Hello,

We build servo-driven feed axes and need a flexible shaft coupling between the motor and the ball screw. The old couplings let the axis lag when it reverses. They also force us to unbolt the motor at every change.

Both shafts are plain and ground to h6: 24 mm on the motor, 18 mm on the screw. Their ends stand 44 mm apart, with 18 mm of each free, so there is 80 mm between the housings. The coupling must go in and come out with both machines bolted down, using hand tools. The guard leaves a 65 mm circle.

The motor gives 16 Nm continuously and 25 Nm in peaks, both ways, at up to 3,000 rpm. We want no backlash, less than 0.15° of wind-up at peak torque, and balance to G6.3. Please keep the mass under 0.6 kg, because the motor has to accelerate it.

In normal running, expect 0.05 mm of offset, 0.2° of angle and 0.2 mm of lengthways growth together. After a poor set-up, any one of them alone may reach 0.15 mm, 1° or 0.5 mm. At 0.5 mm of growth the coupling may push on the screw's bearings with no more than 50 N.

It should run for 20,000 hours without lubrication. The screw end can reach 120 °C, and some coolant mist gets past the guard.

We need 1,500 a year. This is a mid-priced machine: the coupling should be sound, but not a luxury item.

Regards,
Purchasing, feed axes

# The design

**What the axis asks for**

I design for 30 Nm, 1.2 times the peak. The wind-up limit of 0.15° at 25 Nm means at least 9,550 Nm/rad. At 3,000 rpm, 20,000 hours is 3.6 billion turns. Offset and angle bend the flexible part once every turn, so its stress must stay low. The 44 mm between the shaft ends limits the length of everything that cannot open sideways.

**1. A flexible part that bends but does not twist**

- *Jaw coupling with a plastic insert.* At a 20 mm radius, 25 Nm is 1,250 N. On three hard polyurethane pads of 10 x 12 mm, 10 mm thick, with a modulus near 150 MPa, that gives about 0.23 mm of squash. The wind-up limit allows 0.05 mm.
- *Disc packs.* One pack takes angle but no parallel offset. Two packs with a spacer could do the work, but add several bolted joints that must never slip.
- *Metal bellows.* One closed tube takes all three errors and is stiff in torsion. I choose this.

**2. Getting it between fixed shafts**

A hub with a single slit must slide on endwise. With 18 mm of free shaft, such a coupling could be at most 44 + 18 = 62 mm long. Centred, it would then sit on only 9 mm of each shaft, less than the 10 mm width of an M6 screw head.

So each hub splits fully. The cap comes off and the shaft lies sideways in a half bore. The clamp is 13 mm long and the closed ring behind it starts at 14 mm. The closed length is 70 − 2 x 14 = 42 mm, which passes between the shaft ends with 1 mm to spare at each.

**3. Folds that fit in 42 mm**

Each hub uses 8.5 mm of the closed length for its neck, collar and bellows seat. That leaves 25 mm: five folds at a 5 mm pitch. A sixth fold would make 47 mm and would not go in.

The bellows is 55 mm outside and 38 mm inside. Its flanks are 8.05 mm high between the middles of the wall, on a mean diameter of 46.5 mm. I treat each of the ten flanks as a strip held at both ends, with E = 193 GPa and plies that slide freely:

- Growth of 0.5 mm moves each flank 0.05 mm: 3 x 193,000 x 0.15 x 0.05 / 8.05² = 67 MPa.
- An angle of 1° moves the rim 23.25 x tan 1° = 0.41 mm, so 54 MPa.
- An offset of 0.15 mm moves an end flank 3 x 46.5 x 0.15 / (5 x 25 x 2) = 0.084 mm, so 112 MPa. Four folds would raise this to 112 x (25/20)² = 175 MPa.

I rate the coupling at 0.6 mm, 1.5° or 0.2 mm. The shares of these three limits must add up to no more than 100%.

**4. Three thin plies**

The wall is three plies of 0.15 mm in 316L stainless steel.

- *Thrust.* The axial rate is about 193,000 x π x 46.5 x 0.15³ x 3 / (8.05³ x 10) = 55 N/mm, or 27 N at 0.5 mm. A single 0.45 mm wall would be nine times stiffer and push with about 250 N.
- *Wind-up.* At 25 Nm the ten flanks twist 10 x 25,000 / (4π x 75,000 x 0.45) x (1/19.2² − 1/27.3²) = 0.0008 rad. Crests and roots bring it to about 0.001 rad, or 0.06°. One 0.15 mm ply would give about 0.18°, over the limit.
- *Shear.* At the rolled-down cuff, 30,000 / (2π x 18.9² x 0.45) = 30 MPa.

**5. Gripping a plain shaft**

Two M6 x 20 screws of class 12.9 pull each cap down. Tightened to 14 Nm, each gives about 14 / (0.2 x 0.006) = 12 kN. With friction of 0.12, the 18 mm shaft holds about 0.12 x 24,000 x 0.018 = 52 Nm, and the 24 mm shaft 69 Nm. The 4.5 mm split stays open, so the shaft takes the whole clamping force.

The screws stand 38 mm apart, which leaves about 4 mm of metal between hole and bore at the 24 mm end. The clamp is 51 mm across. The outer edges of the screw heads stand out of it and sweep a 55.1 mm circle, about the same as the bellows.

**6. Joining bellows to hub**

Aluminium hubs would be lighter, but cannot be fusion welded to a stainless bellows, and I do not want a glued joint at 120 °C. Hubs in 304 stainless weld to 316L and still meet the mass limit.

Each hub has a 38 mm spigot with a groove 0.3 mm deep. The last 1 mm of the 3 mm cuff is rolled into the groove until its plies lie tight, then laser welded round its edge. The seam sits about 4 mm from the first flank, away from the bending. Beside it, 2 mm of bare groove leaves room for the weld.

**7. Balance**

The counterbores lighten one side of each hub. The 1 mm cross cut that frees the cap takes metal from the other side, and a 45 mm neck makes the two nearly cancel. I estimate 1.9 g mm left at the large end and 3.5 g mm at the small end. G6.3 at 3,000 rpm allows 6.3 / 314 x 495 / 2 = 5 g mm an end.

**Making 1,500 a year**

- *Hubs and caps:* turned from bar, bored, counterbored and drilled as one blank, then sawn apart. The two half bores therefore belong to one cylinder. Bore and spigot are cut in one chucking so that they run true. Two witness dots show which way round the cap goes.
- *Cap threads:* M6, tapped right through.
- *Bellows:* strip is rolled and seam welded into tubes, which are nested and hydroformed between split dies. This asks for ductile steel, an even pitch and a modest fold height; 55/38 is 1.45. The ends are trimmed to straight cuffs, and lead-ins on the spigots guide them on.
- *Bought:* four ISO 4762 M6 x 20 screws, zinc-flake coated because blackened ones may rust in the coolant mist. The coating changes the friction, so the torque that gives 12 kN has to be measured.

**Order of assembly**

1. Degrease the spigots and the ends of the bellows.
2. Clamp the small hub, with its own cap and screws, on a ground mandrel stepped 18 and 24 mm.
3. Slip on the bellows, then the large hub. Line up the splits, set the length to 70 mm and clamp the large hub with its own cap and screws.
4. Roll down both cuffs, weld their edges all round and brush the seams.
5. Slacken the screws, draw the mandrel out through the large bore, and check run-out and length.

**Check against the brief**

| Target | Verdict |
|---|---|
| Shafts 24 and 18 h6 | Met: H7 bores |
| In and out between fixed shafts 44 mm apart, with hand tools | Met: 42 mm closed length, and a 5 mm hexagon key fits every screw |
| 80 mm between housings | Met: 70 mm |
| 65 mm circle | Met: 55.1 mm over the screw heads |
| Under 0.6 kg | Met: 0.495 kg |
| 16 Nm, peaks of 25 Nm | To be tested: 52 Nm calculated at the weaker grip |
| No backlash | Met: only clamped and welded joints |
| Wind-up under 0.15° | To be tested: 0.06° calculated for the bellows |
| Errors alone and together | To be tested: the normal mix uses 25 + 13.3 + 33.3 = 72% of the rating |
| Thrust under 50 N | To be tested: about 27 N calculated |
| G6.3 at 3,000 rpm | To be tested |
| 20,000 hours | To be tested |
| 120 °C | To be tested for grip; no plastic or glue is used |
| Coolant mist | To be tested: stainless throughout except the screws, whose zinc-flake coating has yet to be tried in coolant |
| Mid price | Not costed |

**Trade-offs, and one point still open**

- Under each screw head, 12,000 N on 41 mm² is about 290 MPa, more than annealed 304 yields at. The seats should bed in by about 0.01 mm at the first tightening.
- As plain beams, the crowns of both caps would also pass yield. This stays open: before release, hubs and caps need a stronger stainless steel that still welds to 316L, or a closer calculation must show that the crowns settle. A repeated tightening test must then confirm it for crowns and seats. The preload is twice what 25 Nm needs, so there is some room to lower it.
- The caps are loose, go on from the side away from the screw heads, and fit only their own hubs.
- Nothing stops over-travel except the machine's bearings.
- A dented bellows means a new coupling.
- Drives well above 3,000 rpm that ask for G6.3 need balancing to order.

**Clamp torque still to be measured**

The model that follows has the calculated 14 Nm, which takes a friction factor of 0.2. It must not be released until the torque that gives 12 kN has been measured on coated screws in these caps and put in its place.

design.py (build123d, millimetres) builds the pieces and their assembly, and ends with product, the parts list, where each made piece names the folder of its shop programs. Its other words: bodies: what moves as one, the first standing still; joins: how the copies of a body hold; joints: a tree, each at 0 in the pose drawn; after: joints that move first; holds_by: the pair that keeps a setting, or hand, or load; stops: copies that meet at the end of a range; springs: their two ends; order: each copy with the way it comes from, and how far; show: about six seconds of the product at work; stands: false if it is held, hung or bolted down; set: formed after fitting; comes_out: pulls right out; spins: how it spins; flexes: a piece that bends as the hinge; part_of: the larger machine; yearly: how many are made in a year; spec: the ratings, loads, sizes and flows of such a product; turn: leaves its place by turning.

FILE: design.py
"""Metal bellows shaft coupling with split clamping hubs: 20 Nm, bores 24 and 18."""
from build123d import *

# Hubs and caps: the end face lies at z = 0, the cap on the +y side
UPPER_BORE = 24  # ISO 286 H7, for a plain h6 shaft
LOWER_BORE = 18  # ISO 286 H7, for a plain h6 shaft
CLAMP_D = 51
CLAMP_L = 13
RIM_CHAMFER = 1
BORE_CHAMFER = 0.3
SPLIT_W = 4.5  # stays open when the shaft is clamped
CAP_GAP = 1  # the saw cut that frees the cap from the neck
NECK_D = 45  # at this size the cut under the cap balances screws and seats to 4 g mm a hub
NECK_L = 3
COLLAR_T = 1.5
COLLAR_CHAMFER = 0.3
RELIEF = 1.5  # the closed ring is this much wider than the shaft
DOT_DEPTH, DOT_Y = 0.5, 4  # witness dots: the cap goes back the way it was sawn off

# Spigots: each cuff is rolled down into a groove until all plies lie tight, then welded round its edge
LEAD_L, LEAD_STEP = 0.5, 0.2  # lead-in
BAND_L = 0.8  # at the full diameter, under the end root
RAMP_L, GROOVE_DEPTH = 0.7, 0.3
LAND_L = 2  # bare groove beside the cuff: room for the weld, and for a cuff that rolls out longer

# Bellows, hydroformed, with a cuff at each end
BELLOWS_OD = 55
BELLOWS_ID = 38
FOLDS = 5
FOLD_PITCH = 5
FOLD_R = 0.7  # in the middle of the wall; the dies leave a short flat on each round crest and root
CUFF_L = 3  # keeps the weld out of the bending wall
PLY, PLIES = 0.15, 3
AXIAL_TRAVEL = 0.6  # each way
TILT = 1.5  # degrees each way
PEAK_NM = 30  # 1.5 times the rated torque

# Clamp screws, ISO 4762 M6, class 12.9
SCREW_D, SCREW_PITCH = 6, 1
SCREW_L = 20
HEAD_D, HEAD_H, SCREW_CHAMFER = 10, 6, 0.5
KEY_AF, KEY_DEPTH = 5, 3.3
CLEARANCE_D = 6.4  # ISO 273 fine
FILLET_D = 6.9  # countersink that clears the fillet under the head, ISO 4762 da 6.8
COUNTERBORE_D = 10.5  # close round the head: the walls beside it carry the preload
SCREW_X = 19
HEAD_SEAT_Y = 8  # from the axis
SCREW_NM = 14  # calculated for 12 kN of preload, which also keeps them set; to be measured with the coating
CAP_OPEN = 3

WALL = PLY * PLIES
FOLDED_L = FOLDS * FOLD_PITCH
BELLOWS_L = FOLDED_L + 2 * CUFF_L
SPIGOT_D = BELLOWS_ID
BAND_END = LEAD_L + BAND_L  # from the spigot's face
NECK_END = CLAMP_L + NECK_L
COLLAR_END = NECK_END + COLLAR_T
SEAM_Z = COLLAR_END + LAND_L  # end face to the cuff's edge
HUB_L = SEAM_Z + CUFF_L
SPLIT_DEPTH = CLAMP_L + CAP_GAP
LENGTH = 2 * HUB_L + FOLDED_L
ENGAGED = SCREW_L - HEAD_SEAT_Y - SPLIT_W / 2
DOT_X = ((CLAMP_D / 2) ** 2 - DOT_Y ** 2) ** 0.5 - DOT_DEPTH
SCREW_PLACES = [(x, -CLAMP_L / 2) for x in (-SCREW_X, SCREW_X)]  # x, z

UP = (Align.CENTER, Align.CENTER, Align.MIN)
DOWN = (Align.CENTER, Align.CENTER, Align.MAX)


def sawn_blank(bore):
    """Hub and cap are turned, bored and drilled as one piece, then sawn apart. Gives cap and hub."""
    with BuildPart() as blank:
        # Clamp, neck and collar
        Cylinder(CLAMP_D / 2, CLAMP_L, align=DOWN)
        chamfer(blank.edges().filter_by(GeomType.CIRCLE), RIM_CHAMFER)
        Cylinder(NECK_D / 2, NECK_END, align=DOWN)
        with Locations((0, 0, -NECK_END)):
            Cylinder(CLAMP_D / 2, COLLAR_T, align=DOWN)
        chamfer(blank.edges().sort_by(Axis.Z)[0], COLLAR_CHAMFER)
        # Spigot, with the groove that the cuff is rolled into
        band, floor, length = SPIGOT_D / 2, SPIGOT_D / 2 - GROOVE_DEPTH, HUB_L - COLLAR_END
        with BuildSketch(Plane.XZ), Locations((0, -HUB_L)):
            Polygon((0, 0), (band - LEAD_STEP, 0), (band, LEAD_L), (band, BAND_END), (floor, BAND_END + RAMP_L),
                    (floor, length), (0, length), align=None)
        revolve(axis=Axis.Z)
        # Shaft bore, relieved behind the clamp
        CounterSinkHole(bore / 2, bore / 2 + BORE_CHAMFER, counter_sink_angle=90)
        with Locations((0, 0, -SPLIT_DEPTH)):
            Cylinder((bore + RELIEF) / 2, HUB_L, align=DOWN, mode=Mode.SUBTRACT)
            Cone((bore + RELIEF) / 2, bore / 2, RELIEF / 2, align=UP, mode=Mode.SUBTRACT)
        # Screw seats in the fixed half
        with Locations(Plane.XZ.offset(HEAD_SEAT_Y)), Locations(*SCREW_PLACES):
            Cylinder(COUNTERBORE_D / 2, CLAMP_D / 2, align=UP, mode=Mode.SUBTRACT)
            CounterSinkHole(CLEARANCE_D / 2, FILLET_D / 2, HEAD_SEAT_Y, counter_sink_angle=90)
            Hole(SCREW_D / 2)  # ISO 261 M6, tapped through the cap
        with Locations(Plane.YZ.offset(DOT_X)), Locations((-DOT_Y, -CLAMP_L / 2), (DOT_Y, -CLAMP_L / 2)):
            Cone(0, 2 * DOT_DEPTH, 2 * DOT_DEPTH, align=UP, mode=Mode.SUBTRACT)
        # The split, and the cross cut under the cap
        Box(CLAMP_D, SPLIT_W, SPLIT_DEPTH, align=DOWN, mode=Mode.SUBTRACT)
        with Locations((0, CLAMP_D / 2, -CLAMP_L)):
            Box(CLAMP_D, CLAMP_D, CAP_GAP, align=DOWN, mode=Mode.SUBTRACT)
    return blank.solids().sort_by(SortBy.VOLUME)


def make_hub(bore):
    return sawn_blank(bore)[-1]


def make_cap(bore):
    return sawn_blank(bore)[0]


def make_bellows():
    # The crests lie at whole pitches from z = 0; the plies are drawn as one wall
    root, crest = (BELLOWS_ID + WALL) / 2, (BELLOWS_OD - WALL) / 2
    half = (FOLD_PITCH / 2 - WALL) / 2  # a crest or root is half a pitch wide over the wall
    fold = [(root, half - FOLD_PITCH / 2), (crest, -half), (crest, half), (root, FOLD_PITCH / 2 - half)]
    corners = [(r, z + n * FOLD_PITCH) for n in range(1, FOLDS + 1) for r, z in fold]
    start, floor, ramp = FOLD_PITCH / 2 - CUFF_L, root - GROOVE_DEPTH, FOLD_PITCH / 2 - BAND_END
    lower_cuff = [(floor, start), (floor, ramp - RAMP_L), (root, ramp)]
    upper_cuff = [(r, FOLDED_L + FOLD_PITCH - z) for r, z in reversed(lower_cuff)]
    with BuildPart() as bellows:
        with BuildSketch(Plane.XZ):
            with BuildLine():
                FilletPolyline(*lower_cuff, *corners, *upper_cuff, radius=FOLD_R)
                offset(amount=WALL / 2)
            make_face()
            with Locations((0, start)):  # square edges on the cuffs
                Rectangle(BELLOWS_OD, BELLOWS_L, align=Align.MIN, mode=Mode.INTERSECT)
        revolve(axis=Axis.Z)
    return bellows.part


def make_screw():
    with BuildPart() as screw:
        Cylinder(HEAD_D / 2, HEAD_H, align=UP)
        Cylinder(SCREW_D / 2, SCREW_L, align=DOWN)
        rims = screw.edges().filter_by(GeomType.CIRCLE).sort_by(Axis.Z)
        chamfer([rims[0], rims[-1]], SCREW_CHAMFER)
        with BuildSketch(Plane.XY.offset(HEAD_H)):
            RegularPolygon(KEY_AF / 2, 6, major_radius=False)
        extrude(amount=-KEY_DEPTH, mode=Mode.SUBTRACT)
    return screw.part


if __name__ == "__main__":
    upper = Location((0, 0, LENGTH))
    lower = Location((0, 0, 0), (0, 180, 0))  # the lower clamp is built like the upper one
    seats = [Location((x, -HEAD_SEAT_Y, z), (90, 0, 0)) for x, z in SCREW_PLACES]
    screw = make_screw()
    assembly = Compound(children=[
        lower * make_hub(LOWER_BORE),  # Hub 18-1
        lower * make_cap(LOWER_BORE),  # Cap 18-1
        Location((0, 0, HUB_L - FOLD_PITCH / 2)) * make_bellows(),  # Bellows-1
        upper * make_hub(UPPER_BORE),  # Hub 24-1
        upper * make_cap(UPPER_BORE),  # Cap 24-1
        *[end * seat * screw for end in (upper, lower) for seat in seats],  # Screw
    ])

# The screw seats bed in by 0.01 when first tightened and are elastic from then on
STAINLESS = {"material": "stainless steel 304", "finish": "stainless steel"}
TURN = 360 / SCREW_PITCH  # degrees of a screw for each mm
UPPER_Z, LOWER_Z = LENGTH - CLAMP_L / 2, CLAMP_L / 2
# Number, bore of its hub, x, z
SCREWS = [(1, UPPER_BORE, -SCREW_X, UPPER_Z), (2, UPPER_BORE, SCREW_X, UPPER_Z),
          (3, LOWER_BORE, SCREW_X, LOWER_Z), (4, LOWER_BORE, -SCREW_X, LOWER_Z)]
CLAMPS = SCREWS[::2]


def drawn_in(mm):
    """Both caps moved toward the axis by their screws; at 0 they grip the shafts."""
    return {f"tighten {n}": mm * TURN for n, *_ in SCREWS} | {"clamp 24": mm, "clamp 18": mm}


product = {
    "name": "Metal bellows shaft coupling",
    "yearly": 1500,
    "part_of": "servo drive",
    "pieces": {
        "Hub 24": {"folder": "hub_24", **STAINLESS},
        "Hub 18": {"folder": "hub_18", **STAINLESS},
        "Cap 24": {"folder": "cap_24", **STAINLESS},
        "Cap 18": {"folder": "cap_18", **STAINLESS},
        "Bellows": {"folder": "bellows", "material": "stainless steel 316L", "finish": "stainless steel", "set": True},
        "Screw": {"bought": f"ISO4762 M{SCREW_D}x{SCREW_L}", "finish": "zinc-flake coated steel"},
    },
    # The bellows is listed with one hub; each of its ends moves with its own
    "bodies": {
        "hub 18": ["Hub 18-1", "Bellows-1"], "hub 24": ["Hub 24-1"],
        "cap 18": ["Cap 18-1"], "cap 24": ["Cap 24-1"],
        **{f"screw {n}": [f"Screw-{n}"] for n, *_ in SCREWS},
    },
    # Laser seams all round, behind the roller: they fuse and seal the edges of all plies on the solid spigot
    "joins": [["Bellows-1", "Hub 18-1", "weld"], ["Bellows-1", "Hub 24-1", "weld"]],
    # Unstressed as drawn; it pushes and pulls back to this length
    "springs": [{"copy": "Bellows-1", "from": ["hub 18", [0, 0, SEAM_Z]], "to": ["hub 24", [0, 0, LENGTH - SEAM_Z]]}],
    "joints": [
        # The ranges are ratings: the coupling has no stop, and the machine's bearings limit the travel
        {"name": "flex", "type": "turn-slide", "on": "hub 18", "moves": "hub 24", "at": [0, 0, LENGTH / 2],
         "axis": [0, 0, 1], "about": [1, 0, 0], "range": {"slide": [-AXIAL_TRAVEL, AXIAL_TRAVEL], "turn": [-TILT, TILT]},
         "flexes": "Bellows-1", "holds_by": "load"},
        # The screws' heads stay on their seats while the threads draw the cap; listed as separate joints
        *[{"name": f"clamp {bore}", "type": "slide", "on": f"hub {bore}", "moves": f"cap {bore}", "at": [0, 0, z], "axis": [0, -1, 0],
           "range": [-ENGAGED, SPLIT_W], "after": {f"tighten {k}": -ENGAGED * TURN for k in (n, n + 1)}, "comes_out": True}
          for n, bore, _, z in CLAMPS],
        *[{"name": f"tighten {n}", "type": "screw", "on": f"cap {bore}", "moves": f"screw {n}", "at": [x, SPLIT_W / 2, z], "axis": [0, 1, 0],
           "pitch": SCREW_PITCH, "range": [-ENGAGED * TURN, SPLIT_W * TURN], "after": {f"clamp {bore}": SPLIT_W}, "comes_out": True}
          for n, bore, x, z in SCREWS],
    ],
    # With an empty bore; in use the machine's shaft stops the cap at 0
    "stops": [{"joint": f"clamp {bore}", "at": SPLIT_W, "between": [f"Cap {bore}-1", f"Hub {bore}-1"]} for _, bore, *_ in CLAMPS],
    "stands": False,  # in use the machine's two shafts carry it; off them it stands on either end face
    "spins": {"axis": [0, 0, 1], "at": [0, 0, 0]},  # turned by those shafts, which are not drawn
    # Both hubs are clamped on one ground, stepped mandrel while the cuffs are rolled and welded:
    # it sets the length and holds the two bores in line within 0.02
    "order": [
        {"put": ["Hub 18-1"]},
        {"put": ["Cap 18-1"], "from": [0, 1, 0], "travel": 30},
        {"put": ["Screw-3", "Screw-4"], "from": [0, -1, 0], "travel": 45},
        {"put": ["Bellows-1"], "from": [0, 0, 1], "travel": 10},
        {"put": ["Hub 24-1"], "from": [0, 0, 1], "travel": 10},
        {"put": ["Cap 24-1"], "from": [0, 1, 0], "travel": 30},
        {"put": ["Screw-1", "Screw-2"], "from": [0, -1, 0], "travel": 45},
    ],
    "show": [
        {"move": drawn_in(-CAP_OPEN), "seconds": 1},
        {"move": drawn_in(0), "seconds": 1},
        {"move": {"flex.slide": -AXIAL_TRAVEL}, "seconds": 0.4},
        {"move": {"flex.slide": AXIAL_TRAVEL}, "seconds": 0.4},
        {"move": {"flex.slide": 0, "flex.turn": TILT}, "seconds": 0.4},
        {"move": {"flex.turn": -TILT}, "seconds": 0.4},
        {"move": {"flex.turn": 0}, "seconds": 0.4},
        {"move": {"spin": 720}, "seconds": 2.5, "steady": True},
    ],
    "spec": {
        "size": [BELLOWS_OD, BELLOWS_OD, LENGTH],
        "grams": 495,
        # The peak torque as a pair of forces on the collar, and the key on each screw
        "loads": [*[{"on": "Hub 24-1", "newtons": round(1000 * PEAK_NM / CLAMP_D), "way": [0, side, 0],
                     "at": [side * CLAMP_D / 2, 0, LENGTH - NECK_END]} for side in (-1, 1)],
                  *[{"joint": f"tighten {n}", "newton_metres": SCREW_NM} for n, *_ in SCREWS]],
        "mates": [["Hub 24-1", "plain bore 24 H7"], ["Hub 18-1", "plain bore 18 H7"]],
    },
}
